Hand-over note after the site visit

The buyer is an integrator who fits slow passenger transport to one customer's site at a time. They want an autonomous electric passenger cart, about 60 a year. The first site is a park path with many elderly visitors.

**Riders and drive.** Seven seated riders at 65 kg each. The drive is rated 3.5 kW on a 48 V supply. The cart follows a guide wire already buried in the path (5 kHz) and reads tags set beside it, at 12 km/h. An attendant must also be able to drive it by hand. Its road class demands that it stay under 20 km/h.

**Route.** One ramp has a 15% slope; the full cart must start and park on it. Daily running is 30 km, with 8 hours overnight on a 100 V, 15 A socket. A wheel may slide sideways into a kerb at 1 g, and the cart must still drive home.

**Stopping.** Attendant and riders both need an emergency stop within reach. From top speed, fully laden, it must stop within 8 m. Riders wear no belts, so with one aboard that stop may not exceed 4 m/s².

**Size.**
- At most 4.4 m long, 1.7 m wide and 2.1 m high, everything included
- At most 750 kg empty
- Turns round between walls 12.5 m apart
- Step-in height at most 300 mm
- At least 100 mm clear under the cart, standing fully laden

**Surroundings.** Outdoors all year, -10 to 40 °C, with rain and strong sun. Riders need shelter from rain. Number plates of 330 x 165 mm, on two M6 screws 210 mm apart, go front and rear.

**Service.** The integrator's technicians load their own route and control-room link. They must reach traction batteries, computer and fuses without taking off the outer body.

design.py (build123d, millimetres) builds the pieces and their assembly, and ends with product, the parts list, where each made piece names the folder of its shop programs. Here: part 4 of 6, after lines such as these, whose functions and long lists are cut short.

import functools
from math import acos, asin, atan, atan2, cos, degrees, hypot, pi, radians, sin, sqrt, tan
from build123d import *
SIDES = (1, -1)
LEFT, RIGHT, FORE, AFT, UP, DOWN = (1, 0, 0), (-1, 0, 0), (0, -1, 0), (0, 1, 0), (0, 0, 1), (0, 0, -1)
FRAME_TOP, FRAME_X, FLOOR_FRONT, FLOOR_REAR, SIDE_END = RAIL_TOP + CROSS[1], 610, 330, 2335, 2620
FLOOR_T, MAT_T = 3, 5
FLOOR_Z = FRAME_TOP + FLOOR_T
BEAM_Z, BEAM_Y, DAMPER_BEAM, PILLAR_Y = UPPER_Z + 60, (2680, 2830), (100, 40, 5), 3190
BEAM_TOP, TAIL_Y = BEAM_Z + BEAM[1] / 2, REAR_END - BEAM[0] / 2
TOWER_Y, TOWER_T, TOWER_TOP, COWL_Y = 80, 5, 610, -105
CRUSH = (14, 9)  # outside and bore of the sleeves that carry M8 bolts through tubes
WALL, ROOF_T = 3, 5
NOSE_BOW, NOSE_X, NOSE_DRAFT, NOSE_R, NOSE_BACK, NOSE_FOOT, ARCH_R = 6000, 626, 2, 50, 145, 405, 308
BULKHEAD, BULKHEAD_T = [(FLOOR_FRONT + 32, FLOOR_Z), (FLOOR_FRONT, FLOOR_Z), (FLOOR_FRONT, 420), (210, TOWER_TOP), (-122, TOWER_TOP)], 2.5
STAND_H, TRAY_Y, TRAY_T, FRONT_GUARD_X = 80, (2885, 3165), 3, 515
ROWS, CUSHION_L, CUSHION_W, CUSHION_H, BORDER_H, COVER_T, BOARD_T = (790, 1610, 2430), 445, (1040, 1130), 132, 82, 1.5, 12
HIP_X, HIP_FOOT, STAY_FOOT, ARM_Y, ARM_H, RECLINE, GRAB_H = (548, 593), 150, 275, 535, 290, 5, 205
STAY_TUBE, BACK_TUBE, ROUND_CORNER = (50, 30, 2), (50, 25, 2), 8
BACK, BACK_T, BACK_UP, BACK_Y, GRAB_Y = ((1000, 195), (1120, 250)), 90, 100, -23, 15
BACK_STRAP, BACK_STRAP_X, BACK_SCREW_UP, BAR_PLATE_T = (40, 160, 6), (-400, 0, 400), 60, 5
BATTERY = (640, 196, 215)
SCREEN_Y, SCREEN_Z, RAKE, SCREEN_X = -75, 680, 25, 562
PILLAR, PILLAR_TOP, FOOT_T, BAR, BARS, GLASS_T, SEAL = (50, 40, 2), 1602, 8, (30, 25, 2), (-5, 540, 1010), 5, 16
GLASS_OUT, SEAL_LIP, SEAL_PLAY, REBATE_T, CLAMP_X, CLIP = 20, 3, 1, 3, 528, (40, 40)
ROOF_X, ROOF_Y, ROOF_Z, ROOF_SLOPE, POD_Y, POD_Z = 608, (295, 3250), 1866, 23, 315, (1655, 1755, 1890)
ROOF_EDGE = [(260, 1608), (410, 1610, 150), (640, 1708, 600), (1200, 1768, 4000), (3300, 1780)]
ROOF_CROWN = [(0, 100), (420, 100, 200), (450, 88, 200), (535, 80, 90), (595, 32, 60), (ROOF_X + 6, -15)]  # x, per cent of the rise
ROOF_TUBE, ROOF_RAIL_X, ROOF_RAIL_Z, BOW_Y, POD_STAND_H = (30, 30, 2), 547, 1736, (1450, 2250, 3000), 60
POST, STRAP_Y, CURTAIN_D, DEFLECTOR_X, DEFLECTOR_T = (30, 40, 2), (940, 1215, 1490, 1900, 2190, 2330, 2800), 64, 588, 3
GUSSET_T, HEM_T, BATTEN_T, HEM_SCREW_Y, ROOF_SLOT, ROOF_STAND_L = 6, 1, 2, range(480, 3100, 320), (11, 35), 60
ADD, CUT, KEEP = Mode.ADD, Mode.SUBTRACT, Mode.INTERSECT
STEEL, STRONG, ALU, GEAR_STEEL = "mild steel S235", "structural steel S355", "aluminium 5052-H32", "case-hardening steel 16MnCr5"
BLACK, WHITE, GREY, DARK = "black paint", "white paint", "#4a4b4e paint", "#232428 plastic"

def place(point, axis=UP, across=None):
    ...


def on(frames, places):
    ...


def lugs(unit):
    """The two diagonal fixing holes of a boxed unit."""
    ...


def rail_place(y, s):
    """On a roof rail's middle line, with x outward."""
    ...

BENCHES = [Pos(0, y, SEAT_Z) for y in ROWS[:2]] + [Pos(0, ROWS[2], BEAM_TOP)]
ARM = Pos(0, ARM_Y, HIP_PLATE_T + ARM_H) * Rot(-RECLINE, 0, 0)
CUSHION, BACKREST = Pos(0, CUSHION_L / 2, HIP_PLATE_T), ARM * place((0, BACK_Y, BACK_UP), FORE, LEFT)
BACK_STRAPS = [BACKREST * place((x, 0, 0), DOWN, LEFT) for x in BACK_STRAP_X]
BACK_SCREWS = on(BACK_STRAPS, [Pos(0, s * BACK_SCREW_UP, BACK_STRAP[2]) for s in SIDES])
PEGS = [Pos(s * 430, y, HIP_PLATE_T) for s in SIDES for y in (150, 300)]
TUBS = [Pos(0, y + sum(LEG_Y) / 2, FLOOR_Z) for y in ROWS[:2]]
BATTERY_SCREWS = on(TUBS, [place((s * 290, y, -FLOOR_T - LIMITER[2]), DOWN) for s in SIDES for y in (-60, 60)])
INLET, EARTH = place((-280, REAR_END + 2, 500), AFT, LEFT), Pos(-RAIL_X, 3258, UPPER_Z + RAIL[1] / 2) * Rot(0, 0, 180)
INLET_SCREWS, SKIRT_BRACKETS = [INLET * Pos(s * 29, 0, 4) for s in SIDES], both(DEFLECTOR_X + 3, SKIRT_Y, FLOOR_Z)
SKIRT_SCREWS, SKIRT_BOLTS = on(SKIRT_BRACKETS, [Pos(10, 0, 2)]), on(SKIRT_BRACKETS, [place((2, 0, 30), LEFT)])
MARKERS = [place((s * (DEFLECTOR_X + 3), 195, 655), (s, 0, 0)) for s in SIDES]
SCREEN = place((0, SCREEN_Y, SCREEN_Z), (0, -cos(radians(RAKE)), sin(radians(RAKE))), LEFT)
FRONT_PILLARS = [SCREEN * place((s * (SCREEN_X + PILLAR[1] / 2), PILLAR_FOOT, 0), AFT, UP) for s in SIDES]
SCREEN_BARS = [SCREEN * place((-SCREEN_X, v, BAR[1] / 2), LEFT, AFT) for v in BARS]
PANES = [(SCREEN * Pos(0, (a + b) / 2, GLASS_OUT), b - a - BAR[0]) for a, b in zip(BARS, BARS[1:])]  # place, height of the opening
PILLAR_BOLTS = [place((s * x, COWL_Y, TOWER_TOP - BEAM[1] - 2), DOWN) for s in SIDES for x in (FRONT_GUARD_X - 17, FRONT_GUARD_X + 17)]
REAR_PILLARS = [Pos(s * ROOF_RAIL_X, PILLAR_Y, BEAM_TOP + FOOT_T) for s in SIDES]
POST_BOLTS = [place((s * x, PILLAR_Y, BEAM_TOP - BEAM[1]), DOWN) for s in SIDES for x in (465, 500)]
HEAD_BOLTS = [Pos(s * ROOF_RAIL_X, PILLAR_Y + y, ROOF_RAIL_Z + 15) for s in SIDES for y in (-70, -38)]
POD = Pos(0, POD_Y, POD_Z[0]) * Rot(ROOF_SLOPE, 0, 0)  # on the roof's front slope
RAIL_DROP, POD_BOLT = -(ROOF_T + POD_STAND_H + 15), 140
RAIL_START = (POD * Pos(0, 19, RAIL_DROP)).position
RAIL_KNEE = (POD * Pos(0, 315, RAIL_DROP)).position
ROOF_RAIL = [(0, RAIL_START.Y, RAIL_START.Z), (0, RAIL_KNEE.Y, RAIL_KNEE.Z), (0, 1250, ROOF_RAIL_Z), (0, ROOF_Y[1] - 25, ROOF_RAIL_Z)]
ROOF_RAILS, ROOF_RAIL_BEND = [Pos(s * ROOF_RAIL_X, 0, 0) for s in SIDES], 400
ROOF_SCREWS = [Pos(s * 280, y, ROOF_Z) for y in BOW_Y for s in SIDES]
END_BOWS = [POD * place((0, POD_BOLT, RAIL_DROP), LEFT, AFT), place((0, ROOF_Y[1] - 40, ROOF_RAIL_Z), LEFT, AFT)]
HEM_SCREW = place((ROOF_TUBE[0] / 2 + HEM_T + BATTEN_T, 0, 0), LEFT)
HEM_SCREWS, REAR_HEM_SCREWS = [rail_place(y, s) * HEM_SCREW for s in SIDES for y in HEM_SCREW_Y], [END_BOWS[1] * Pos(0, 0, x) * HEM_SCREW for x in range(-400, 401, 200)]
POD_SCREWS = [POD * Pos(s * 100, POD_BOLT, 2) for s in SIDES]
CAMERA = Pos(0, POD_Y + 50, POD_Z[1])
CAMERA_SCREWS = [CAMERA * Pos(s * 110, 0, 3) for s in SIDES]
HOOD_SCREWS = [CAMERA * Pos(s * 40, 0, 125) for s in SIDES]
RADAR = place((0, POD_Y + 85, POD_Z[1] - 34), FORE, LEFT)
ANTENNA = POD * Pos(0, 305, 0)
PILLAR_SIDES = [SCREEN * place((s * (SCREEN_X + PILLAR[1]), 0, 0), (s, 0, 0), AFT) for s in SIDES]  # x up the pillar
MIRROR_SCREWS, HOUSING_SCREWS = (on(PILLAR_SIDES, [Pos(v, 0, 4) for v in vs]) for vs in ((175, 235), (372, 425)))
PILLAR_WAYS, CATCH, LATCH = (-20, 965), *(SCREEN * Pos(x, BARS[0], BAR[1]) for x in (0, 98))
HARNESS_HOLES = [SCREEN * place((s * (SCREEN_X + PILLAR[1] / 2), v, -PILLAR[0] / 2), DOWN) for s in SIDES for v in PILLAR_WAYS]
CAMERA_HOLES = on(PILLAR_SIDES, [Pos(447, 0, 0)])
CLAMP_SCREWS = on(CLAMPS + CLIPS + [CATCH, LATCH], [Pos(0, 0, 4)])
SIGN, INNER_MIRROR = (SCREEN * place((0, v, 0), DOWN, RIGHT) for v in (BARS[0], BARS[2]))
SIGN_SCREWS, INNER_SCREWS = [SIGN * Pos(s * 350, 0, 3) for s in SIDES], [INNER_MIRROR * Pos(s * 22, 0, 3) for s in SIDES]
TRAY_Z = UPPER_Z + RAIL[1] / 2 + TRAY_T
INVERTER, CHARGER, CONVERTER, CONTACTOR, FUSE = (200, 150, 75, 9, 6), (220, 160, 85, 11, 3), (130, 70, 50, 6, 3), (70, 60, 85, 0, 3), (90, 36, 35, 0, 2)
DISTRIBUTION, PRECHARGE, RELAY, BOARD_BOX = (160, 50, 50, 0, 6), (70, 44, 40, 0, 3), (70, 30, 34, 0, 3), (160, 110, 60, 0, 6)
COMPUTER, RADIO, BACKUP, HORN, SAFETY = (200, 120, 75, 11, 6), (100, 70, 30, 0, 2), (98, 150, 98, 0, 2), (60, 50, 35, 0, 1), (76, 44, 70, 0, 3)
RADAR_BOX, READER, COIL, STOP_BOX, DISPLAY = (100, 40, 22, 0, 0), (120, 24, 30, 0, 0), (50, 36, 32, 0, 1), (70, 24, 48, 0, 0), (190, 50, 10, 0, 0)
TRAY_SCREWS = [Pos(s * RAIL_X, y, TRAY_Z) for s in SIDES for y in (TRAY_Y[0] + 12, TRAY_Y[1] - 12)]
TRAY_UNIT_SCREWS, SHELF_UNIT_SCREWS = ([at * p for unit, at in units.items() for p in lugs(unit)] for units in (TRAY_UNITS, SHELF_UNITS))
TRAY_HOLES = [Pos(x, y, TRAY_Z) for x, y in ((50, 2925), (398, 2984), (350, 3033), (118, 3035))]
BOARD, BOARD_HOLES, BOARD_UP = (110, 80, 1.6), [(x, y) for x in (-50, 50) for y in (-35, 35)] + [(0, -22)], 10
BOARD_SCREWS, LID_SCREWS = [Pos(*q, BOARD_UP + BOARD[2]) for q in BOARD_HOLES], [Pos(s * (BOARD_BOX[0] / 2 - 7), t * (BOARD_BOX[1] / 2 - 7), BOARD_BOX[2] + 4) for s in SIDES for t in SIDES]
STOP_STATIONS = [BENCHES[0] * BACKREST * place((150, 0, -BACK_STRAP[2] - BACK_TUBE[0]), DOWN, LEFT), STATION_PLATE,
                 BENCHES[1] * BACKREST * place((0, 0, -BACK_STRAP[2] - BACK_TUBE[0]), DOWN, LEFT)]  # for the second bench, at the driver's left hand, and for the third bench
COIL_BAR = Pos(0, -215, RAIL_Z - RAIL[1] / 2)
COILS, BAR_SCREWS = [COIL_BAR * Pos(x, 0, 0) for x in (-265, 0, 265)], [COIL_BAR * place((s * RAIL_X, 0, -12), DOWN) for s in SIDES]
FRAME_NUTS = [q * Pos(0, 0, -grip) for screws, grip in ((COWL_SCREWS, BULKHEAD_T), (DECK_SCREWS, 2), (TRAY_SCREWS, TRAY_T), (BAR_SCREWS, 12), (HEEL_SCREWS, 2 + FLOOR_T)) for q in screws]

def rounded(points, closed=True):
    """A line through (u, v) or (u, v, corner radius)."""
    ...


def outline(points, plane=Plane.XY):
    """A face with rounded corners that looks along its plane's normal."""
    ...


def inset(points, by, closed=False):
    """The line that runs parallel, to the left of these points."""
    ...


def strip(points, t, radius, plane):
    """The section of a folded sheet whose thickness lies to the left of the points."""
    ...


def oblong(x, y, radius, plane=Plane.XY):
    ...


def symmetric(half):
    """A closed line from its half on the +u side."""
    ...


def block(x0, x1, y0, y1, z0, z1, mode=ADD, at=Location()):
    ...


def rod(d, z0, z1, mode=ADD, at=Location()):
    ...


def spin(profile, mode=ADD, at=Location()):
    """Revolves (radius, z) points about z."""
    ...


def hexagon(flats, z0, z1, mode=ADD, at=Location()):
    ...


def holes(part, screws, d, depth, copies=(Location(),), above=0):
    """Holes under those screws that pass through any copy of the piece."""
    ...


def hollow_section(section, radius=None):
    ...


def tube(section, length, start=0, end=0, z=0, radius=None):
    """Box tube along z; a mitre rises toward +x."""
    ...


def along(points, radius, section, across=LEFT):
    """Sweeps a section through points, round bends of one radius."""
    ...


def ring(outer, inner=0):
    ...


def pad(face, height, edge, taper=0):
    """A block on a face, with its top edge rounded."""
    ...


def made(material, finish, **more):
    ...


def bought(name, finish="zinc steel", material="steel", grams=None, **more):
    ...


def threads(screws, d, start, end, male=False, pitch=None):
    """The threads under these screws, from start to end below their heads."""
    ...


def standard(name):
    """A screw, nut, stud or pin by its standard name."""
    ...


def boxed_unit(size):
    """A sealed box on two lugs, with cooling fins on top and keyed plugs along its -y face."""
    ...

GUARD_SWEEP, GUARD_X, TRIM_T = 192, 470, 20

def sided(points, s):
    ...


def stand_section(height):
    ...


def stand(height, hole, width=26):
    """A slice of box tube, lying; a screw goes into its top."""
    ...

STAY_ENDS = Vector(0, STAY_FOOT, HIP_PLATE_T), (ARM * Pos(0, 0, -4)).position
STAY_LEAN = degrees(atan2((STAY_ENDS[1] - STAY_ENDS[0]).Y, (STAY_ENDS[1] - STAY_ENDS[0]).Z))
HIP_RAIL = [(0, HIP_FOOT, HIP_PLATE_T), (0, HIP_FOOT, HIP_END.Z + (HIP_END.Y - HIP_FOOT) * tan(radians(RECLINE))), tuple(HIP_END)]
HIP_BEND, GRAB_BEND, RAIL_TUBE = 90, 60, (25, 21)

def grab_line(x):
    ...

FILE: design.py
@made(STEEL, GREY)
def make_back_stay():
    with BuildPart() as p:
        tube(STAY_TUBE, (STAY_ENDS[1] - STAY_ENDS[0]).length, STAY_LEAN, STAY_LEAN - RECLINE, radius=ROUND_CORNER)
    return p.part


@made(STEEL, GREY)
def make_stay_cap():
    with BuildPart() as p:
        extrude(oblong(34, 74, 10), -4)
    return p.part


@made(STEEL, GREY)
def make_hip_rail():
    with BuildPart() as p:
        along(HIP_RAIL, HIP_BEND, ring(*RAIL_TUBE))
    return p.part


@made(STEEL, GREY)
def make_station_plate():
    """Welded under the driver's hip rail."""
    with BuildPart() as p:
        extrude(oblong(116, 84, 6), -2)
        holes(p, lugs(STOP_BOX), 3.8, 6)
    return p.part


def grab_rail(x):
    with BuildPart() as p:
        along(grab_line(x), GRAB_BEND, ring(*RAIL_TUBE))
    return p.part


@made(STEEL, "#c9cbcd paint")
def make_grab_rail():
    return grab_rail(HIP_X[0])


@made(STEEL, GREY)
def make_rear_grab_rail():
    return grab_rail(HIP_X[1])


BACK_BAR_Y, BACK_BAR_X = BACK_Y + BACK_STRAP[2] + BACK_TUBE[0] / 2, [x - RAIL_TUBE[0] / 2 - BAR_PLATE_T for x in HIP_X]
BACK_BAR = ARM * place((0, BACK_BAR_Y, BACK_UP), LEFT, AFT)
BAR_PLATES = [bench * BACK_BAR * Pos(0, 0, s * (BACK_BAR_X[k // 2] + BAR_PLATE_T / 2)) for k, bench in enumerate(BENCHES) for s in SIDES]


@made(STEEL, GREY)
def make_bar_plate():
    """Closes a back bar's end, welded all round, and is welded along both sides of the grab rail's straight leg."""
    (x, y), leg, reach = (v / 2 + 4 for v in BACK_TUBE[:2]), GRAB_Y - BACK_BAR_Y, GRAB_H - GRAB_BEND - BACK_UP
    half = [(x, y, 8), (leg + 12, reach, 6), (leg - 12, reach, 6), (-x, y, 8)]
    with BuildPart() as p:
        extrude(outline(half + [(u, -v, r) for u, v, r in half[::-1]]), BAR_PLATE_T / 2, both=True)
    return p.part


@made(STRONG, GREY)
def make_back_strap():
    """Three stand across each back bar, and hold the board by two rows of screws."""
    with BuildPart() as p:
        extrude(oblong(*BACK_STRAP[:2], 15), BACK_STRAP[2])
        holes(p, BACK_SCREWS[:2], 7, BACK_STRAP[2], BACK_STRAPS[:1])
    return p.part


def back_bar(x, stop):
    with BuildPart() as p:
        tube(BACK_TUBE, 2 * x, z=-x)
        if stop:
            holes(p, on(STOP_STATIONS[::2], lugs(STOP_BOX)), 3.8, 8, on(BENCHES[:2], [BACK_BAR]))  # one jig drills both bars for either station
    return p.part


@made(STEEL, GREY)
def make_back_bar():
    return back_bar(BACK_BAR_X[0], True)


@made(STEEL, GREY)
def make_rear_back_bar():
    return back_bar(BACK_BAR_X[1], False)


SEATS = [(w, CUSHION_L, CUSHION_H, 90, 42) for w in CUSHION_W]  # width, length, height, corner, edge
BACKS = [(*size, BACK_T, 55, 34) for size in BACK]


def upholstery(size, depth=COVER_T, z=0):
    width, length, height, corner, edge = size
    return pad(Pos(0, 0, z) * oblong(width - 2 * depth, length - 2 * depth, corner - depth), height - depth - z, edge - depth)


def board(size, screws, d, at):
    with BuildPart() as p:
        extrude(oblong(size[0] - 2 * COVER_T, size[1] - 2 * COVER_T, size[3] - COVER_T), BOARD_T)
        holes(p, screws, d, 70, [at], 70)
    return p.part


def foam(size):
    with BuildPart() as p:
        add(upholstery(size, z=BOARD_T))
    return p.part


def cover(size, z0, z1):
    with BuildPart() as p:
        add(upholstery(size, 0))
        add(upholstery(size, z=-1), mode=CUT)
        block(-size[0], size[0], -size[1], size[1], z0, z1, KEEP)
    return p.part


IVORY, TAN = "#d9d8d6 plastic", "#d08a45 plastic"


@made("plywood", "plywood")
def make_seat_board():
    return board(SEATS[0], PEGS, 12, CUSHION)


@made("foam", "#e8dfae plastic")
def make_seat_foam():
    return foam(SEATS[0])


@made("leather", IVORY)
def make_seat_top():
    return cover(SEATS[0], BORDER_H, CUSHION_H)


@made("leather", TAN)
def make_seat_border():
    return cover(SEATS[0], 0, BORDER_H)


@made("plywood", "plywood")
def make_rear_seat_board():
    return board(SEATS[1], PEGS, 12, CUSHION)


@made("foam", "#e8dfae plastic")
def make_rear_seat_foam():
    return foam(SEATS[1])


@made("leather", IVORY)
def make_rear_seat_top():
    return cover(SEATS[1], BORDER_H, CUSHION_H)


@made("leather", TAN)
def make_rear_seat_border():
    return cover(SEATS[1], 0, BORDER_H)


@made("plywood", GREY)
def make_back_board():
    return board(BACKS[0], BACK_SCREWS, 8, BACKREST)


@made("foam", "#e8dfae plastic")
def make_back_foam():
    return foam(BACKS[0])


@made("leather", IVORY)
def make_back_cover():
    return cover(BACKS[0], 0, BACK_T)


@made("plywood", GREY)
def make_rear_back_board():
    return board(BACKS[1], BACK_SCREWS, 8, BACKREST)


@made("foam", "#e8dfae plastic")
def make_rear_back_foam():
    return foam(BACKS[1])


@made("leather", IVORY)
def make_rear_back_cover():
    return cover(BACKS[1], 0, BACK_T)


@bought("tee nut M6 x 12, four prongs, steel", material="mild steel", grams=4.4, threads=threads([Location()], 6, -1.3, 10.7))
def make_tee_nut():
    """Its prongs, driven into the board, are left off and its barrel fills the hole."""
    with BuildPart() as p:
        spin([(3, 1.3), (9.5, 1.3), (9.5, 0), (4.03, 0), (4.03, -10.7), (3, -10.7)])
    return p.part


@bought("fluted beech dowel 12 x 30", "beech", "beech", 2)
def make_seat_peg():
    with BuildPart() as p:
        spin([(0, BOARD_T), (6, BOARD_T), (6, BOARD_T - 28), (4.5, BOARD_T - 30), (0, BOARD_T - 30)])
    return p.part


# ======== Pillars, windscreen and roof

@made(STEEL, WHITE)
def make_front_pillar():
    with BuildPart() as p:
        tube(PILLAR, (PILLAR_TOP - TOWER_TOP - FOOT_T) / cos(radians(RAKE)), -RAKE, -RAKE, radius=ROUND_CORNER)
        holes(p, MIRROR_SCREWS + HOUSING_SCREWS, 3.8, 8, FRONT_PILLARS)
        holes(p, CAMERA_HOLES, 10, 4, FRONT_PILLARS)
        holes(p, HARNESS_HOLES, 20, 4, FRONT_PILLARS)
    return p.part


@made(STRONG, WHITE)
def make_pillar_foot():
    with BuildPart() as p:
        extrude(outline([(484, -20, 6), (550, -20), (558, -31, 3), (604, -31, 3), (604, 31, 3), (558, 31, 3), (550, 20), (484, 20, 6)]), FOOT_T)
        holes(p, PILLAR_BOLTS[:2], 9, 50, [Pos(0, COWL_Y, TOWER_TOP)])
    return p.part


def screen_bar(places):
    with BuildPart() as p:
        tube(BAR, 2 * SCREEN_X)
        holes(p, SIGN_SCREWS + INNER_SCREWS + CLAMP_SCREWS, 3.8, 8, places)
    return p.part


@made(STEEL, BLACK)
def make_lower_screen_bar():
    return screen_bar(SCREEN_BARS[:1])


@made(STEEL, BLACK)
def make_screen_bar():
    return screen_bar(SCREEN_BARS[1:])


def rebate(length):
    """A flat bar welded round an opening, behind the glazing channel."""
    with BuildPart() as p:
        Box(SEAL, REBATE_T, length)
    return p.part


@made(STEEL, BLACK)
def make_cross_rebate():
    return rebate(2 * SCREEN_X)


@made(STEEL, BLACK)
def make_lower_side_rebate():
    return rebate(PANES[0][1] - 2 * SEAL)


@made(STEEL, BLACK)
def make_upper_side_rebate():
    return rebate(PANES[1][1] - 2 * SEAL)


def pane(height):
    with BuildPart() as p:
        extrude(oblong(2 * SCREEN_X - 12, height - 12, 2), GLASS_T / 2, both=True)
    return p.part


@bought("laminated safety glass 1112 x 503 x 5", "clear", "glass", 7000)
def make_lower_pane():
    return pane(PANES[0][1])


@bought("laminated safety glass 1112 x 428 x 5", "clear", "glass", 5950)
def make_upper_pane():
    return pane(PANES[1][1])


def channel(slot):
    """A glazing channel: its back on x = 0, the pane's edge 6 from it."""
    return [(0, -slot / 2 - 3), (SEAL, -slot / 2 - 2), (SEAL, -slot / 2), (6, -slot / 2), (6, slot / 2), (SEAL, slot / 2), (SEAL, slot / 2 + 2), (0, slot / 2 + 3)]


def window_channel():
    """Its back stands clear of the frame, with a lead-in; its flat side is bonded on the rebate."""
    slot, side = GLASS_T / 2, GLASS_T / 2 + SEAL_LIP
    half = [(6, slot), (SEAL, slot), (SEAL, side), (SEAL_PLAY + 1, side), (SEAL_PLAY, side - 1)]
    return half + [(u, -v) for u, v in half[::-1]]


def seal(length, section):
    with BuildPart() as p:
        extrude(outline(section), length / 2, both=True)
    return p.part


@made("rubber EPDM", "black rubber")
def make_cross_seal():
    return seal(2 * (SCREEN_X - SEAL_PLAY), window_channel())


@made("rubber EPDM", "black rubber")
def make_lower_side_seal():
    return seal(PANES[0][1] - 2 * SEAL, window_channel())


@made("rubber EPDM", "black rubber")
def make_upper_side_seal():
    return seal(PANES[1][1] - 2 * SEAL, window_channel())


@made("rubber EPDM", "black rubber")
def make_deflector_seal():
    return seal(860, channel(DEFLECTOR_T))


def keeper(size, up, corner, height, edge):
    """Screwed on a screen bar, it laps the glazing channel and squeezes its lip 0.5 toward the rebate."""
    with BuildPart() as p:
        add(pad(Pos(0, up, 0) * oblong(*size, corner), height, edge))
        rod(5.5, 0, 4, CUT)
        rod(11, 4, height, CUT)
    return p.part


@bought("windscreen corner clamp", DARK, "PA6", 55)
def make_screen_clamp():
    return keeper((60, 66), 3, 20, 24, 12)


@bought("windscreen corner clip", DARK, "PA6", 15)
def make_screen_clip():
    return keeper(CLIP, 11, 8, 10, 4)


@bought("windscreen centre catch", "#6d6f76 plastic", "PA6", 30)
def make_screen_catch():
    return keeper((68, 40), 7, 5, 12, 3)


@bought("windscreen latch", "#dedcd2 plastic", "PA6", 40)
def make_screen_latch():
    return keeper((120, 34), 8, 5, 10, 3)


def on_screen(v, n):
    return tuple((SCREEN * Pos(0, v, n)).position)[1:]


DEFLECTOR_REAR = [(540, 1515), (472, 1393, 300), (450, 1130, 2000), (425, 717)]
ARCH_TRIM = [(FLOOR_FRONT - 2, 170), (FLOOR_FRONT - 2, 370, 250), (235, 530, 250), (172, 606), (NOSE_BACK + 4, 566), (205, 490, 250), (296, 355, 250), (302, 170)]


@made("PC", "clear")
def make_deflector():
    edge = -PILLAR[0] / 2 - 6
    with BuildPart() as p:
        extrude(outline([on_screen(15, edge), on_screen(935, edge), *DEFLECTOR_REAR, (425, 560), (200, 560), (120, 640, 100)], Plane.YZ), 1.5, both=True)
        holes(p, MARKERS[:1], 10.6, 3, [Pos(DEFLECTOR_X + 1.5, 0, 0)])
    return p.part


@made("ABS", "black plastic")
def make_deflector_binding():
    with BuildPart() as p:
        extrude(outline(DEFLECTOR_REAR + inset(DEFLECTOR_REAR, -14)[::-1], Plane.YZ), 1, both=True)
    return p.part


@made("ABS", "#e6e8ee plastic")
def make_deflector_skirt():
    with BuildPart() as p:
        extrude(outline([(425, FLOOR_Z + 8), (425, 712), (411, 712), (385, 625, 120), (176, 596), (235, 505, 250), (310, 360, 250), (310, FLOOR_Z + 8)], Plane.YZ), 1, both=True)
        holes(p, SKIRT_BOLTS[:1], 7, 2, [Pos(DEFLECTOR_X + 4, 0, 0)])
    return p.part


@made(ALU, BLACK)
def make_skirt_bracket():
    """Holds the deflector's foot to the floor."""
    with BuildPart() as p:
        extrude(strip([(-2, 42), (-2, 0), (19, 0)], 2, 3, Plane.XZ), 20, both=True)
        holes(p, SKIRT_SCREWS[:1], 5.5, 2, SKIRT_BRACKETS[:1])
        holes(p, SKIRT_BOLTS[:1], 7, 4, SKIRT_BRACKETS[:1])
    return p.part


@made("ABS", DARK)
def make_front_arch_trim():
    with BuildPart() as p:
        extrude(outline([(y, max(z, FLOOR_Z - 75), *r) for y, z, *r in ARCH_TRIM], Plane.YZ), TRIM_T / 2, both=True)
    return p.part


@made(STEEL, WHITE)
def make_rear_pillar():
    with BuildPart() as p:
        tube(POST, ROOF_RAIL_Z - 15 - BEAM_TOP - 2 * FOOT_T)
    return p.part


@made(STRONG, WHITE)
def make_post_foot():
    with BuildPart() as p:
        extrude(outline([(-98, -20, 6), (17, -22, 4), (17, 22, 4), (-98, 20, 6)]), -FOOT_T)
        holes(p, POST_BOLTS[:2], 9, 50, REAR_PILLARS[:1])
    return p.part


@made(STEEL, WHITE)
def make_post_head():
    with BuildPart() as p:
        extrude(Pos(0, -30, 0) * oblong(POST[0], 110, 5), -FOOT_T)
        rod(9, -FOOT_T, 0, CUT, [Pos(0, q.position.Y - PILLAR_Y, 0) for q in HEAD_BOLTS[:2]])
    return p.part


@made(STRONG, BLACK)
def make_roof_rail():
    with BuildPart() as p:
        along(ROOF_RAIL, ROOF_RAIL_BEND, hollow_section(ROOF_TUBE))
        holes(p, HEAD_BOLTS[:2], CRUSH[0], 30, ROOF_RAILS[:1])
        holes(p, HEM_SCREWS, 3.8, 8, ROOF_RAILS)
    return p.part


@made(STRONG, BLACK)
def make_knee_gusset():
    """Lapped on a front pillar and welded along 200 of the roof rail; the pod's harness passes through it."""
    under = lambda along, drop=0: tuple((POD * Pos(0, along, RAIL_DROP - ROOF_TUBE[1] / 2 - drop)).position)[1:]
    with BuildPart() as p:
        extrude(outline([on_screen(850, -2), on_screen(BARS[2] - 17, -2), under(19), under(220), (*under(220, 14), 6), (*on_screen(850, -32), 6)], Plane.YZ), GUSSET_T / 2, both=True)
        rod(26, -GUSSET_T, GUSSET_T, CUT, place((0, *on_screen(PILLAR_WAYS[1] + 5, -57)), LEFT))
    return p.part


@made("ABS", "black plastic")
def make_screen_header():
    """Closes the gap between the top screen bar and the roof."""
    with BuildPart() as p:
        x, v = CLAMP_X - CLIP[0] / 2 - 2, BARS[2] + 11  # notched round the corner clips
        extrude(outline(symmetric([(x, BARS[2] - 10), (x, v, 8), (556, v), (556, 1043), (520, 1058, 100), (455, 1063, 300), (405, 1073, 200)]), Plane.XY.offset(BAR[1])), WALL)
    return p.part


@made(STEEL, BLACK)
def make_roof_bow():
    with BuildPart() as p:
        tube(ROOF_TUBE, 2 * SCREEN_X, z=-SCREEN_X)
    return p.part


@made(STEEL, BLACK)
def make_end_bow():
    with BuildPart() as p:
        tube(ROOF_TUBE, 2 * ROOF_RAIL_X - 30, z=15 - ROOF_RAIL_X)
        holes(p, REAR_HEM_SCREWS, 3.8, 8, END_BOWS[1:])
    return p.part


@made(STEEL, BLACK)
def make_roof_stand():
    """The roof is fixed at the pod, and its screws slide 13 either way in these slots as it grows and shrinks."""
    with BuildPart() as p:
        tube(stand_section(STAND_H), ROOF_STAND_L, z=-ROOF_STAND_L / 2)
        extrude(Pos(0, STAND_H / 2, 0) * oblong(*ROOF_SLOT, ROOF_SLOT[0] / 2, Plane.XZ), 4, mode=CUT)
    return p.part


@made(STEEL, BLACK)
def make_pod_stand():
    return stand(POD_STAND_H, 6.6)


def height_on(points):
    """v as a function of u along a rounded line."""
    wire = rounded(points, False)
    fine = [wire.position_at(k / 1500) for k in range(1501)]

    def height(u):
        a, b = next(((a, b) for a, b in zip(fine, fine[1:]) if b.X >= u), fine[-2:])
        return a.Y + (b.Y - a.Y) * (u - a.X) / (b.X - a.X)
    return height


@functools.cache
def roof_face():
    """The roof's top, a little larger than it is trimmed."""
    slope = lambda y: POD_Z[0] + (y - POD_Y) * tan(radians(ROOF_SLOPE))
    knee = POD_Y + (ROOF_Z - POD_Z[0]) / tan(radians(ROOF_SLOPE))
    middle = height_on([(276, slope(305) - 22), (305, slope(305), 40), (knee, ROOF_Z, 800), (3190, ROOF_Z, 180), (3265, 1785)])
    edge, crown = height_on(ROOF_EDGE), height_on(ROOF_CROWN)
    xs = [0, 80, 160, 230, 290, 330, 360, 385, 410, 435, 460, 485, 510, 535, 555, 572, 586, 598, ROOF_X + 6]
    ys = [288, 298, 308, 318, 330, 345, 365, 390, 420, *range(460, 1101, 40), 1160, 1240, 1340, 1500, 1750, 2050, 2350, 2600, 2800, 2930, 3020, 3070, 3105, 3135, 3165, 3195, 3225, 3260]
    grid = [[Vector(x, y, edge(y) + (middle(y) - edge(y)) * crown(abs(x)) / 100) for x in [-v for v in xs[:0:-1]] + xs] for y in ys]
    face = Face.make_surface_from_array_of_points(grid, tol=0.01, min_deg=3, max_deg=3)
    return face if face.normal_at().Z > 0 else -face


ROOF_PLAN = symmetric([(ROOF_X, ROOF_Y[0], 50), (ROOF_X, ROOF_Y[1], 90)])


@made("ABS", "#1c2fb8 paint", inside="#6d6f68 plastic")
def make_roof():
    with BuildPart() as p:
        thicken(roof_face(), -ROOF_T)
        extrude(outline(ROOF_PLAN, Plane.XY.offset(1500)), 400, mode=KEEP)
        holes(p, POD_SCREWS, 6.6, 10, above=2)
        holes(p, ROOF_SCREWS, 8.5, 10, above=2)
        holes(p, [ANTENNA], 12.5, 8, above=2)
        holes(p, [POD * Pos(0, POD_BOLT + 45, 0)], 20, 8, above=2)
    return p.part


# ======== Sensor pod and fittings

POD_LINE = symmetric([(258, POD_Z[0] - 70), (148, POD_Z[1], 25)])
SEALANT = 0.15  # under window, camera and hood


def pod_body(depth=0):
    """The lower cover's shape, in the frame of the roof's slope."""
    with BuildPart() as p:
        extrude(outline(inset(POD_LINE, depth, True), Plane.XZ.offset(-POD_Y - depth)), -420)
        fillet([e for e in p.edges().group_by(Axis.Y)[0] if e.center().Z > POD_Z[0] - 50], 8 - depth)
    return POD.inverse() * p.part


@made("ABS", WHITE)
def make_pod_cover():
    with BuildPart() as p:
        add(pod_body(SEALANT))
        add(pod_body(SEALANT + WALL), mode=CUT)
        block(-300, 300, -100, 400, 0.1, 200, KEEP)
        holes(p, CAMERA_SCREWS, 5.5, 8, [POD])
        holes(p, [CAMERA * Pos(0, 75, 0)], 20, 5, [POD])
    return p.part


@made("acrylic", "#0c0c0e plastic")
def make_radar_window():
    with BuildPart() as p:
        extrude(outline(symmetric([(203, POD_Z[0] + 4, 5), (142, POD_Z[1] - 9, 16)]), Plane.XZ.offset(-POD_Y)), 2)
    return p.part


@made(ALU, "aluminium")
def make_pod_bracket():
    wall, end = RADAR.position.Y, (POD * Pos(0, POD_BOLT + 20, 0)).position
    foot, top = POD_Z[0] + (wall - POD_Y) * tan(radians(ROOF_SLOPE)), POD_Z[1] - SEALANT - WALL - 2
    with BuildPart() as p:
        extrude(strip([(POD_Y + 30, top), (wall, top), (wall, foot), (end.Y, end.Z)], 2, 3, Plane.YZ), 125, both=True)
        holes(p, POD_SCREWS, 6.6, 3, above=1)
        holes(p, CAMERA_SCREWS + on([RADAR], lugs(RADAR_BOX)), 3.8, 9)
    return p.part


HOOD = [(40, 163, 134), (95, 157, 123), (145, 143, 98), (190, 118, 62)]  # y from the pod's face, half width, height
WINDOW_Y, WINDOW_T, WINDOW_PLAY, WINDOW_LEDGE = 18, 3, 0.8, 7  # the window is bonded on a ledge, and sealant fills the play round its edge


def hood_section(y, x, z, depth):
    shoulder = [(x - depth, -1 - depth), (x - depth, z - 20 - depth, 34 - depth)]
    return outline([*shoulder, (0, z - depth, 500 - depth), *sided(shoulder[::-1], -1)], Plane.XZ.offset(-y))


def hood_body(depth=0):
    with BuildPart() as p:
        loft([hood_section(y - depth * (y == HOOD[-1][0]), x, z, depth) for y, x, z in HOOD])
        extrude(hood_section(*HOOD[0], depth), 70 + depth, dir=FORE)
    return p.part


@made("resin", WHITE)
def make_pod_hood():
    """On the lower cover, with a visor over the camera."""
    screws = [Pos(0, -POD_Y, -POD_Z[1]) * q for q in HOOD_SCREWS]
    with BuildPart() as p:
        add(hood_body())
        add(hood_body(WALL), mode=CUT)
        extrude(hood_section(WINDOW_Y, *HOOD[0][1:], WALL / 2), WALL, dir=AFT)
        extrude(hood_section(WINDOW_Y, *HOOD[0][1:], WALL + WINDOW_LEDGE), WALL, dir=AFT, mode=CUT)
        extrude(outline([(-60, -10), (250, -10), (250, 0), (8, 0), (4, 85, 40), (-32, 122), (-60, 122)], Plane.YZ), 200, both=True, mode=CUT)
        rod(20, -25, 2, at=screws)
        rod(8.5, -25, 0, CUT, screws)
        rod(14, 0, 15, CUT, screws)
    return p.part


@bought("socket shoulder bolt, shoulder 8 x 25, thread M6 x 11", "blackened steel", grams=17, threads=threads([Location()], 6, 25, 36, True))
def make_hood_screw():
    with BuildPart() as p:
        spin([(0, 5.5), (6.5, 5.5), (6.5, 0), (4, 0), (4, -25), (3, -25), (3, -36), (0, -36)])
        hexagon(4, 2, 5.5, CUT)
    return p.part


@made("acrylic", "#0c0c0e plastic")
def make_camera_window():
    with BuildPart() as p:
        extrude(hood_section(WINDOW_Y, *HOOD[0][1:], WALL + WINDOW_PLAY), WINDOW_T, dir=FORE)
        split(bisect_by=Plane.XY.offset(WINDOW_PLAY))
        rod(26, -30, 30, CUT, [place((s * 115, 0, 80), FORE) for s in SIDES])
    return p.part


@bought("stereo camera 12 V 6 W, Ethernet", DARK, "aluminium", 900, threads=threads([CAMERA.inverse() * q for q in HOOD_SCREWS], 6, 25, 39))
def make_stereo_camera():
    with BuildPart() as p:
        extrude(oblong(250, 40, 6), 3)
        block(-70, 70, -20, 20, 0, 62)
        block(-90, 90, -30, 20, 60, 100)
        block(-135, 135, -30, -12, 62, 98)
        rod(24, 0, 36, at=[place((s * 115, 0, 80), FORE) * Pos(0, 0, 0) for s in SIDES])
        for s in SIDES:
            block(s * 95, s * 140, -12, 20, 4, 100, CUT)
        holes(p, CAMERA_SCREWS, 5.5, 3, [CAMERA])
        holes(p, HOOD_SCREWS, 6, 40, [CAMERA])
    return p.part


@bought("millimetre-wave radar 77 GHz, 12 V 4 W, CAN", DARK, "PBT-GF30", 220)
def make_radar():
    return boxed_unit(RADAR_BOX)


@bought("satellite and mobile radio antenna on an M12 stud", "#e8e8f0 plastic", "ASA", 420, threads=threads([Location()], 12, 0, 16, True))
def make_antenna():
    with BuildPart() as p:
        spin([(4, -16), (6, -16), (6, 0), (36, 0), (36, 8), (20, 14), (20, 40), (0, 40), (0, 2), (4, 2)])
        spin([(0, 0), (52, 0, 6), (52, 34, 10), (30, 72, 30), (0, 74)], at=Pos(0, 0, 30) * Rot(-ROOF_SLOPE, 0, 0))
        add(Pos(0, 85, 18) * Rot(-ROOF_SLOPE / 2, 0, 0) * pad(oblong(110, 100, 20), 34, 12))
    return p.part


SIDE_CAMERA, SIDE_CAMERA_PLAY = (29.8, 33.8), 0.4  # it is bonded on its pocket's floor, with this play all round


def camera_housing(s):
    """On a pillar's outer face: x up the pillar."""
    x, z = (v / 2 + SIDE_CAMERA_PLAY for v in SIDE_CAMERA)
    with BuildPart() as p:
        loft([Pos(350, 0, 18) * oblong(52, 36, 6, Plane.YZ), Pos(470, 0, 35) * oblong(62, 70, 6, Plane.YZ)])
        block(-x, x, s * 12, s * 40, -z, z, CUT, Pos(447, 0, 39))
        block(442, 452, -s * 5, s * 12, 0, 44, CUT)
        rod(16, 0, 3, CUT, Pos(447, 0, 0))
        own = [PILLAR_SIDES[0].inverse() * q for q in HOUSING_SCREWS[:2]]
        rod(5.5, -4, 0, CUT, own)
        rod(11, 0, 70, CUT, own)
    return p.part


@made("PA12", WHITE)
def make_left_camera_housing():
    return camera_housing(1)


@made("PA12", WHITE)
def make_right_camera_housing():
    return camera_housing(-1)


@bought("wide-angle side camera 12 V 1 W", "#0c0c0e plastic", "aluminium", 45)
def make_side_camera():
    with BuildPart() as p:
        extrude(Face.make_rect(*SIDE_CAMERA), 19)
        spin([(0, 19), (9, 19), (9, 22), (4, 25, 8), (0, 25)])
    return p.part


def door_mirror(s):
    with BuildPart() as p:
        add(place((668, 175, 897), FORE, LEFT) * pad(oblong(116, 168, 26), 52, 20))
        extrude(PILLAR_SIDES[0] * Pos(205, 0, 0) * oblong(84, 30, 10), 4)
        knee = (PILLAR_SIDES[0] * Pos(205, 0, 42)).position
        along([tuple((PILLAR_SIDES[0] * Pos(205, 0, 2)).position), tuple(knee), (knee.X, 135, knee.Z)], 22, ring(20), AFT)
        holes(p, MIRROR_SCREWS[:2], 5.5, 4)
        if s < 0:
            mirror(about=Plane.YZ, mode=Mode.REPLACE)
    return p.part


@bought("left door mirror on its arm", "#17181a plastic", "ASA", 480)
def make_left_mirror():
    return door_mirror(1)


@bought("right door mirror on its arm", "#17181a plastic", "ASA", 480)
def make_right_mirror():
    return door_mirror(-1)


@bought("inside mirror with cabin camera, 12 V 2 W", "#2a2c33 plastic", "ABS", 260)
def make_inside_mirror():
    with BuildPart() as p:
        extrude(oblong(64, 24, 6), 3)
        block(-8, 8, -60, 6, 3, 24)
        add(Pos(0, -72, 40) * Rot(180 + RAKE, 0, 0) * pad(oblong(190, 62, 18), 28, 12))
        holes(p, INNER_SCREWS, 5.5, 3, [INNER_MIRROR])
    return p.part


@bought("LED destination sign 900 x 100, 12 V 20 W", "#4f6f9c plastic", "aluminium", 1900)
def make_sign():
    with BuildPart() as p:
        extrude(Pos(0, 88, 0) * oblong(908, 102, 4), 25)
        extrude(Pos(0, 88, 0) * oblong(892, 86, 2), 2, mode=CUT)
        for s in SIDES:
            block(s * 335, s * 365, -12, 40, 0, 3)
        holes(p, SIGN_SCREWS, 5.5, 3, [SIGN])
    return p.part


ROLL_OUT, ROLL_DOWN, ROLL_START = (ROOF_TUBE[0] + CURTAIN_D) / 2 + HEM_T, 47, 45
ROLL = [(0, y, z) for y, z, _ in inset([q[1:] for q in ROOF_RAIL], -ROLL_DOWN)]
ROLL[0] = tuple(Vector(ROLL[0]) + (Vector(ROLL[1]) - Vector(ROLL[0])).normalized() * ROLL_START)
REAR_ROLL = Pos(END_BOWS[1].position + (0, ROLL_OUT, -ROLL_DOWN))
SIDE_CURTAIN = "roll-up side curtain, clear PVC with fabric edges, 2800 x 1400, with a top hem and shock-cord hooks for the sill"


def rail_band(low, high):
    """A face that follows the roof rails, between two heights over their middle line."""
    start = RAIL_START + (RAIL_KNEE - RAIL_START).normalized() * ROLL_START
    middle = [(start.Y, start.Z), *((*q[1:], ROOF_RAIL_BEND) for q in ROOF_RAIL[1:3]), ROOF_RAIL[3][1:]]
    return outline(inset(middle, low) + inset(middle, high)[::-1], Plane.YZ)


@bought(SIDE_CURTAIN, "#b9bdc6 plastic", "PVC", 3200)
def make_side_curtain():
    with BuildPart() as p:
        along(ROLL, ROOF_RAIL_BEND, ring(CURTAIN_D, 10))
    return p.part


@bought(SIDE_CURTAIN, "#15161a plastic", "PVC", 200)
def make_curtain_hem():
    with BuildPart() as p:
        extrude(rail_band(-ROLL_DOWN - 6, 10), HEM_T / 2, both=True)
        holes(p, HEM_SCREWS, 5.5, 4, [ROOF_RAILS[0] * Pos((ROOF_TUBE[0] + HEM_T) / 2, 0, 0)])
    return p.part


@made(ALU, BLACK)
def make_valance():
    """Clamps a side curtain's hem to the roof rail, and closes the gap under the roof's edge."""
    with BuildPart() as p:
        extrude(rail_band(-13, 34), BATTEN_T / 2, both=True)
        for y in BOW_Y:
            extrude(Pos(0, y, ROOF_RAIL_Z + 34) * oblong(34, 40, 2, Plane.YZ), BATTEN_T, both=True, mode=CUT)
        for y in STRAP_Y:
            extrude(Pos(-ROOF_RAIL_X, 0, 0) * rail_place(y, 1) * Pos(0, 13, 0) * oblong(8, 29, 2, Plane.YZ), BATTEN_T, both=True, mode=CUT)
        holes(p, HEM_SCREWS, 5.5, 4, [ROOF_RAILS[0] * Pos(HEM_SCREW.position.X - BATTEN_T / 2, 0, 0)])
    return p.part


@bought("roll-up rear curtain, clear PVC with fabric edges, 1000 x 1100, with a top hem and shock-cord hooks for the pillars", "#8f9089 plastic", "PVC", 1500)
def make_rear_curtain():
    with BuildPart() as p:
        rod(CURTAIN_D, -500, 500, at=place((0, 0, 0), LEFT))
        for z, width in ((-62, 455), (-150, 425)):
            extrude(Pos(0, 0, z) * oblong(34, 100, 16, Plane.YZ), width, both=True)
        for x in (-400, 0, 400):  # webbing ties round the folds
            extrude(Pos(x, 0, -107) * oblong(40, 192, 19, Plane.YZ), 12.5, both=True)
        block(-455, 455, -CURTAIN_D / 2 - HEM_T, -CURTAIN_D / 2, 0, ROLL_DOWN + 12)
        block(-455, 455, -CURTAIN_D / 2 - HEM_T, 2 - CURTAIN_D / 2, -6, 6)
        holes(p, REAR_HEM_SCREWS, 5.5, 4, [REAR_ROLL])
    return p.part


@made(ALU, BLACK)
def make_rear_batten():
    """Clamps the rear curtain's hem to the end bow."""
    with BuildPart() as p:
        extrude(oblong(910, 24, 3, Plane.XZ), BATTEN_T)
        holes(p, REAR_HEM_SCREWS, 5.5, BATTEN_T, [Pos(REAR_HEM_SCREWS[2].position)])
    return p.part


@bought("hook-and-loop strap 25 mm", "#15161a plastic", "webbing", 12, flexible=True)
def make_curtain_strap():
    """Round a roof tube, which lies along z, and the roll beside it."""
    r = CURTAIN_D / 2
    with BuildPart() as p:
        for grow, mode in ((1.5, ADD), (0, CUT)):
            with BuildSketch(mode=Mode.PRIVATE) as band:
                with BuildLine():
                    add(oblong(30 + 2 * grow, 30 + 2 * grow, 4 + grow).outer_wire())
                    CenterArc((ROLL_OUT, -ROLL_DOWN), r + grow, 0, 360)
                make_hull()
            extrude(band.sketch, 12.5, both=True, mode=mode)
    return p.part


# ======== Electrics

@bought("lithium battery module 25.6 V 2.7 kWh with management board, 100 W heater, fuse and thermistors", "#3d4046 paint", "aluminium", 27000, threads=threads([Pos(0, 0, -WALL) * TUBS[0].inverse() * q for q in BATTERY_SCREWS[:4]], 8, 9, 28))
def make_battery():
    with BuildPart() as p:
        add(pad(oblong(*BATTERY[:2], 10), BATTERY[2], 6))
        rod(18, 0, 16, at=[place((BATTERY[0] / 2, y, 150), LEFT) for y in (-45, 0, 45)])
        holes(p, BATTERY_SCREWS[:4], 8, 30, [TUBS[0] * Pos(0, 0, WALL)])
    return p.part

def grommet(hole, bore, panel):
    """Pushed in over its tapered nose."""
    r, flange = hole / 2, hole / 2 + 1.2
    with BuildPart() as p:
        spin([(bore / 2, 2, 0.5), (flange, 2, 0.8), (flange, 0), (r, 0), (r, -panel), (flange, -panel), (r - 1, -panel - 2), (bore / 2, -panel - 2)])
    return p.part


@bought("open cable grommet, hole 25, bore 19, panel 3", "black rubber", "rubber", 3, flexible=True)
def make_floor_grommet():
    return grommet(25, 19, FLOOR_T)


@bought("open cable grommet, hole 35, bore 28, panel 3", "black rubber", "rubber", 5, flexible=True)
def make_tray_grommet():
    return grommet(35, 28, TRAY_T)


@bought("open cable grommet, hole 40, bore 32, panel 2.5", "black rubber", "rubber", 6, flexible=True)
def make_shelf_grommet():
    return grommet(40, 32, BULKHEAD_T)


@bought("open cable grommet, hole 20, bore 15, panel 2", "black rubber", "rubber", 2, flexible=True)
def make_harness_grommet():
    return grommet(20, 15, PILLAR[2])


@bought("open cable grommet, hole 10, bore 7, panel 2", "black rubber", "rubber", 0.6, flexible=True)
def make_camera_grommet():
    return grommet(10, 7, PILLAR[2])


@made(ALU, "aluminium")
def make_equipment_tray():
    with BuildPart() as p:
        block(-465, 465, *TRAY_Y, TRAY_Z - TRAY_T, TRAY_Z)
        holes(p, TRAY_SCREWS, 6.6, TRAY_T)
        holes(p, TRAY_UNIT_SCREWS, 3.8, 7)
        holes(p, TRAY_HOLES, 35, TRAY_T)
        extrude(Pos(-82, 2928, TRAY_Z) * oblong(120, 44, 20), -TRAY_T, mode=CUT)
    return p.part


@bought("motor inverter 48 V 300 A peak, CAN, with enable input, torque-off input and brake output", "aluminium", "aluminium", 3000)
def make_inverter():
    return boxed_unit(INVERTER)


@bought("on-board charger 100 V to 48 V 25 A, with mains fuse and drive interlock", "aluminium", "aluminium", 4800)
def make_charger():
    return boxed_unit(CHARGER)


@bought("charging inlet 100 V 15 A, two poles and earth, with spring flap and cord grip", DARK, "PA6", 70)
def make_charging_inlet():
    with BuildPart() as p:
        extrude(oblong(72, 52, 10), 4)
        spin([(0, -35), (12, -35), (20, -25), (20, 0), (23, 0), (23, 14, 3), (0, 14)])
        holes(p, INLET_SCREWS, 5.5, 4, [INLET])
    return p.part


@bought("earthing weld stud M6 x 10 with contact flange", grams=4, threads=threads([Location()], 6, -12, -2, True))
def make_earth_stud():
    with BuildPart() as p:
        spin([(0, 0), (6, 0), (6, 2), (3, 2), (3, 12), (0, 12)])
    return p.part


@bought("earth ring terminal M6 for 2.5 mm2", "tin", "copper, tinned", 1.15)
def make_earth_terminal():
    with BuildPart() as p:
        extrude(ring(12, 6.4), 0.8)
        block(5, 12, -1.7, 1.7, 0, 0.8)
        rod(4.9, 11, 21.5, at=place((0, 0, 2), LEFT))
    return p.part


@bought("DC converter 48 V to 13.5 V 50 A, with enable input", "aluminium", "aluminium", 1100)
def make_converter():
    return boxed_unit(CONVERTER)


@bought("main contactor 350 A, coil 12 V 0.7 A, with mirror contact", DARK, "PBT-GF30", 700)
def make_contactor():
    return boxed_unit(CONTACTOR)


@bought("main fuse 250 A in a pull-out service disconnect", DARK, "PBT-GF30", 320)
def make_main_fuse():
    with BuildPart() as p:
        add(boxed_unit(FUSE))
        add(pad(Pos(0, 0, FUSE[2] - 4) * oblong(70, 12, 4), 34, 3))
        block(-26, 26, -7, 7, FUSE[2] + 2, FUSE[2] + 22, CUT)
    return p.part


@bought("distribution box 58 V with a 300 A plus bar, a minus bar and three branch fuses: 30 A, 20 A and 2 A", DARK, "PBT-GF30", 650)
def make_distribution_box():
    return boxed_unit(DISTRIBUTION)


@bought("precharge relay, coil 12 V, with resistor 47 ohm 50 W", "aluminium", "aluminium", 180)
def make_precharge_unit():
    return boxed_unit(PRECHARGE)


@bought("sealed power relay 70 A, coil 12 V with diode", DARK, "PBT-GF30", 80)
def make_steering_relay():
    return boxed_unit(RELAY)


@bought("two-channel emergency stop safety relay 12 V, with two instant contacts and one that opens after 3 s, in a sealed case", "#d8b020 plastic", "PC", 320)
def make_safety_relay():
    return boxed_unit(SAFETY)


@bought("fanless perception computer 12 V 60 W, CAN and Ethernet", "aluminium", "aluminium", 3600)
def make_computer():
    return boxed_unit(COMPUTER)


@bought("mobile radio router 12 V 6 W", DARK, "aluminium", 350)
def make_radio():
    return boxed_unit(RADIO)


@bought("backup battery 12 V 12 Ah in its holder, with fuse box, ignition relay, flasher, and lamp and horn relays worked by wire or CAN", DARK, "ABS", 4200)
def make_backup_battery():
    return boxed_unit(BACKUP)


@bought("electronic horn 12 V 3 A", DARK, "ABS", 150)
def make_horn():
    return boxed_unit(HORN)


@bought("potted guide wire coil 110 mH", DARK, "PBT-GF30", 160)
def make_guide_coil():
    return boxed_unit(COIL)


@bought("RFID tag reader 12 V 3 W, CAN", DARK, "PBT-GF30", 450)
def make_tag_reader():
    with BuildPart() as p:
        add(boxed_unit(READER))
        extrude(Pos(0, 0, 12) * oblong(READER[0] - 10, 180, 12), READER[2] - 12)
    return p.part


@made("acetal (POM)", "black plastic")
def make_coil_bar():
    with BuildPart() as p:
        extrude(oblong(630, 44, 6), -12)
        holes(p, BAR_SCREWS, 7, 12, [COIL_BAR])
        holes(p, on(COILS, lugs(COIL)), 3.8, 16, [COIL_BAR])
    return p.part


@made("FR4", "green")
def make_guide_board():
    """Reads the guide coils, talks CAN to inverter, servo and brake, and switches precharge and contactor."""
    with BuildPart() as p:
        extrude(oblong(*BOARD[:2], 3), BOARD[2])
        rod(3.2, 0, BOARD[2], CUT, [Pos(*q) for q in BOARD_HOLES])
    return p.part


@bought("sealed enclosure 160 x 110 x 60, IP67, with brass inserts and six keyed, wired sockets", "grey plastic", "PC", 330, threads=threads(BOARD_SCREWS, 3, BOARD[2], BOARD[2] + 6) + threads(LID_SCREWS, 4, 4, 14))
def make_board_case():
    length, width, height, *_ = BOARD_BOX
    with BuildPart() as p:
        add(boxed_unit((length, width, height + 3, *BOARD_BOX[3:])))
        block(-length, length, -width, width, height, height + 3, CUT)
        extrude(Pos(0, 0, WALL) * oblong(length - 2 * WALL, width - 2 * WALL, 3), height, mode=CUT)
        rod(11, WALL - height - 4, -4, at=LID_SCREWS)
        rod(7, WALL - BOARD_UP - BOARD[2], -BOARD[2], at=BOARD_SCREWS)
        holes(p, LID_SCREWS, 4, 14)
        holes(p, BOARD_SCREWS, 3, BOARD[2] + 6)
    return p.part


@bought("enclosure lid 160 x 110 with moulded-in gasket, IP67", "grey plastic", "PC", 85)
def make_board_case_lid():
    with BuildPart() as p:
        add(pad(Pos(0, 0, BOARD_BOX[2]) * oblong(*BOARD_BOX[:2], 6), 4, 2))
        holes(p, LID_SCREWS, 4.5, 4)
    return p.part


def panel_switch():
    spin([(0, -47), (10.5, -47), (10.5, -14), (11, -14), (11, 0), (14.7, 0), (14.7, 11), (0, 11)])


SWITCH_THREAD = threads([Location()], 22, 0, 14, True, 1.5)


@bought("emergency stop button 22 mm, 40 mm head, twist release, 2 NC", "red plastic", "PA6", 56, threads=SWITCH_THREAD)
def make_stop_button():
    with BuildPart() as p:
        panel_switch()
        spin([(0, 11), (9, 11), (9, 20), (20, 24), (20, 39, 8), (0, 39)])
    return p.part


@bought("key switch 22 mm, 12 V 5 A", "chrome", "zinc", 70, threads=SWITCH_THREAD)
def make_key_switch():
    with BuildPart() as p:
        panel_switch()
        block(-11, 11, -1.2, 1.2, 11, 36)
    return p.part


@bought("panel nut M22x1.5", "grey plastic", "PA6", 4, threads=threads([Location()], 22, 0, -6, False, 1.5))
def make_switch_nut():
    with BuildPart() as p:
        hexagon(27, 0, 6)
        rod(22, 0, 6, CUT)
    return p.part


@bought("emergency stop station, 40 mm head, 2 NC", "red plastic", "PC", 160)
def make_stop_station():
    with BuildPart() as p:
        add(boxed_unit(STOP_BOX))
        add(pad(Pos(0, 0, 10) * oblong(66, 66, 8), STOP_BOX[2] - 10, 3))
        spin([(0, 48), (9, 48), (9, 58), (20, 62), (20, 76, 8), (0, 76)])
    return p.part


@bought("column switch on its clamp for a 38 mm tube: one stalk for indicators, lamps and horn, one for forward, neutral, reverse and manual or automatic", DARK, "PA6-GF30", 480)
def make_column_switch():
    with BuildPart() as p:
        add(pad(oblong(104, 70, 24), 56, 8))
        for s in SIDES:
            spin([(0, 30), (6, 30), (6, 110), (11, 120), (11, 178, 6), (0, 178)], at=place((0, 0, 22), (s, 0, 0.3)))
        rod(37.96, 0, 56, CUT)
    return p.part


@bought("7 inch touch display on its foot, 12 V 8 W", DARK, "ABS", 650)
def make_display():
    with BuildPart() as p:
        add(boxed_unit(DISPLAY))
        holes(p, lugs(DISPLAY), 6.6, 3)
        block(-20, 20, -16, 0, 0, 50)
        add(Pos(0, -6, 82) * Rot(-65, 0, 0) * Pos(0, 0, -16) * pad(oblong(190, 120, 10), 20, 3))
    return p.part


# ======== The cart

PIECES, SHAPES, COPIES = {}, {}, {}  # a copy: its shape, place and body
OWN, BACK_WAY, OUT, IN = "along its own z", "against its own z", "outward", "inward"
HANDS, CORNERS = ("left", "right"), ("left front", "right front", "left rear", "right rear")
LOWER, UPPER, UPRIGHTS, KNUCKLES, TIE_RODS = ([f"{hand} {link}" for hand in HANDS] for link in ("lower wishbone", "upper wishbone", "upright", "knuckle", "tie rod"))
WHEELS, CYLINDERS, PISTONS = ([f"{corner} {link}" for corner in CORNERS] for link in ("wheel", "damper", "damper rod"))
HERE, SWING, FRAME = [Location()], "rear axle", "frame"


def listed(name, entry, shape, places, bodies):
    """The copies of one piece, shared out evenly among the bodies."""
    PIECES[name], SHAPES[name], bodies = entry, shape, [bodies] if isinstance(bodies, str) else bodies
    for k, at in enumerate(places):
        COPIES[f"{name}-{k + 1}"] = at * shape, at, bodies[k * len(bodies) // len(places)]
    return [COPIES[copy][0] for copy in pick(name)]


def copies(make, places=HERE, bodies=FRAME):
    return listed(make.__name__[5:].replace("_", " ").capitalize(), make.entry, make(), places, bodies)


def screws(name, size, places, bodies=FRAME):
    return listed(name, {"bought": size}, standard(size), places, bodies)


def pick(name, share=(0, 1)):
    """A piece's copies, or the k-th of n equal shares of them, or so many shares from there."""
    found, (k, n, many) = [copy for copy in COPIES if name in (copy, copy.rsplit("-", 1)[0])], (*share, 1)[:3]
    return found[k * len(found) // n:(k + many) * len(found) // n]


def ends(places, length):
    return on(places, [Rot(angle, 0, 0) * Pos(0, 0, length / 2) for angle in (0, 180)])


def joined(how, first, others):
    """Joins each copy of the first piece to those of the others that it touches in its own body."""
    pairs = []
    for a in pick(first):
        for b in (copy for name in others.split(", ") for copy in pick(name) if copy != a and [copy, a, how] not in pairs):
            if COPIES[a][2] == COPIES[b][2] and near(a, b):
                pairs.append([a, b, how])
    return pairs


@functools.cache
def reach(copy):
    return COPIES[copy][0].bounding_box(optimal=False)


def near(a, b, gap=0.35):
    boxed = all(p < v + gap and u < q + gap for p, q, u, v in zip(reach(a).min, reach(a).max, reach(b).min, reach(b).max))
    return boxed and COPIES[a][0].distance_to(COPIES[b][0]) < gap


def put(names, way=UP, travel=60, share=(0, 1), then=()):
    """Steps that put these pieces, one for each piece and direction; then: the further moves of their way out."""
    steps = {}
    for name in names.split(", "):
        for copy in pick(name, share):
            side, own = 1 if reach(copy).center().X > 0 else -1, Plane(COPIES[copy][1]).z_dir
            ways = {OWN: own, BACK_WAY: -own, OUT: (side, 0, 0), IN: (-side, 0, 0)}
            path = [Vector(ways.get(move, move)).normalized() * far for move, far in ((way, travel), *then)]
            steps.setdefault((name, *(tuple(round(v, 4) for v in move) for move in path)), []).append(copy)
    return [{"put": found, "path": [list(move) for move in key[1:]]} for key, found in steps.items()]


def singly(steps):
    return [{**step, "put": [copy]} for step in steps for copy in step["put"]]


def fit(names, way=UP, travel=60, share=(0, 1), then=()):
    """One step that puts the parts of a bought unit."""
    steps = put(names, way, travel, share, then)
    return [{**steps[0], "put": [copy for step in steps for copy in step["put"]]}]


def screw(names, share=(0, 1), then=()):
    return [step for name in names.split(", ") for step in put(name, OWN, round(SHAPES[name.split("-")[0]].bounding_box().size.Z) + (8 if "nut" in name else 2), share, then)]


def group(name, steps, *path):
    return [{"group": name, "steps": steps}, {"put": [f"@{name}"], "path": [list(move) for move in path]}]


def spot(at, *offset):
    return list((at * Pos(*offset)).position if offset else at.position)


def joint(name, on, at, axis, kind="hinge", **more):
    return {"name": name, "type": kind, "on": on, "moves": name, "at": list(at), "axis": list(axis), **more}


def cable(d, colour, *corners):
    """A cable through these corners, bent to four diameters; a corner that isn't on the frame names its body."""
    points, bodies = [Vector(*q[:3]) for q in corners], [(*q, FRAME)[3] for q in corners]
    legs, through = [b - a for a, b in zip(points, points[1:])], []
    for k, (point, body) in enumerate(zip(points, bodies)):
        a, b = legs[max(k - 1, 0)], legs[min(k, len(legs) - 1)]
        room = min(a.length / (2.02 if k > 1 else 1.02), b.length / (2.02 if k < len(legs) - 1 else 1.02))
        cut = min(4 * d * tan(radians(a.get_angle(b)) / 2), room)
        for way, far in ((a, -cut), (b, cut))[cut < 0.5:]:
            through.append([body, list(point + way.normalized() * far), list(way.normalized())])
    return {"d": d, "finish": f"{colour} rubber", "through": through}


def lead(at, length, start=0, body=FRAME):
    """A lead's first two corners, out along a place's z."""
    return [(*spot(at, 0, 0, z), body) for z in (start, start + length)]
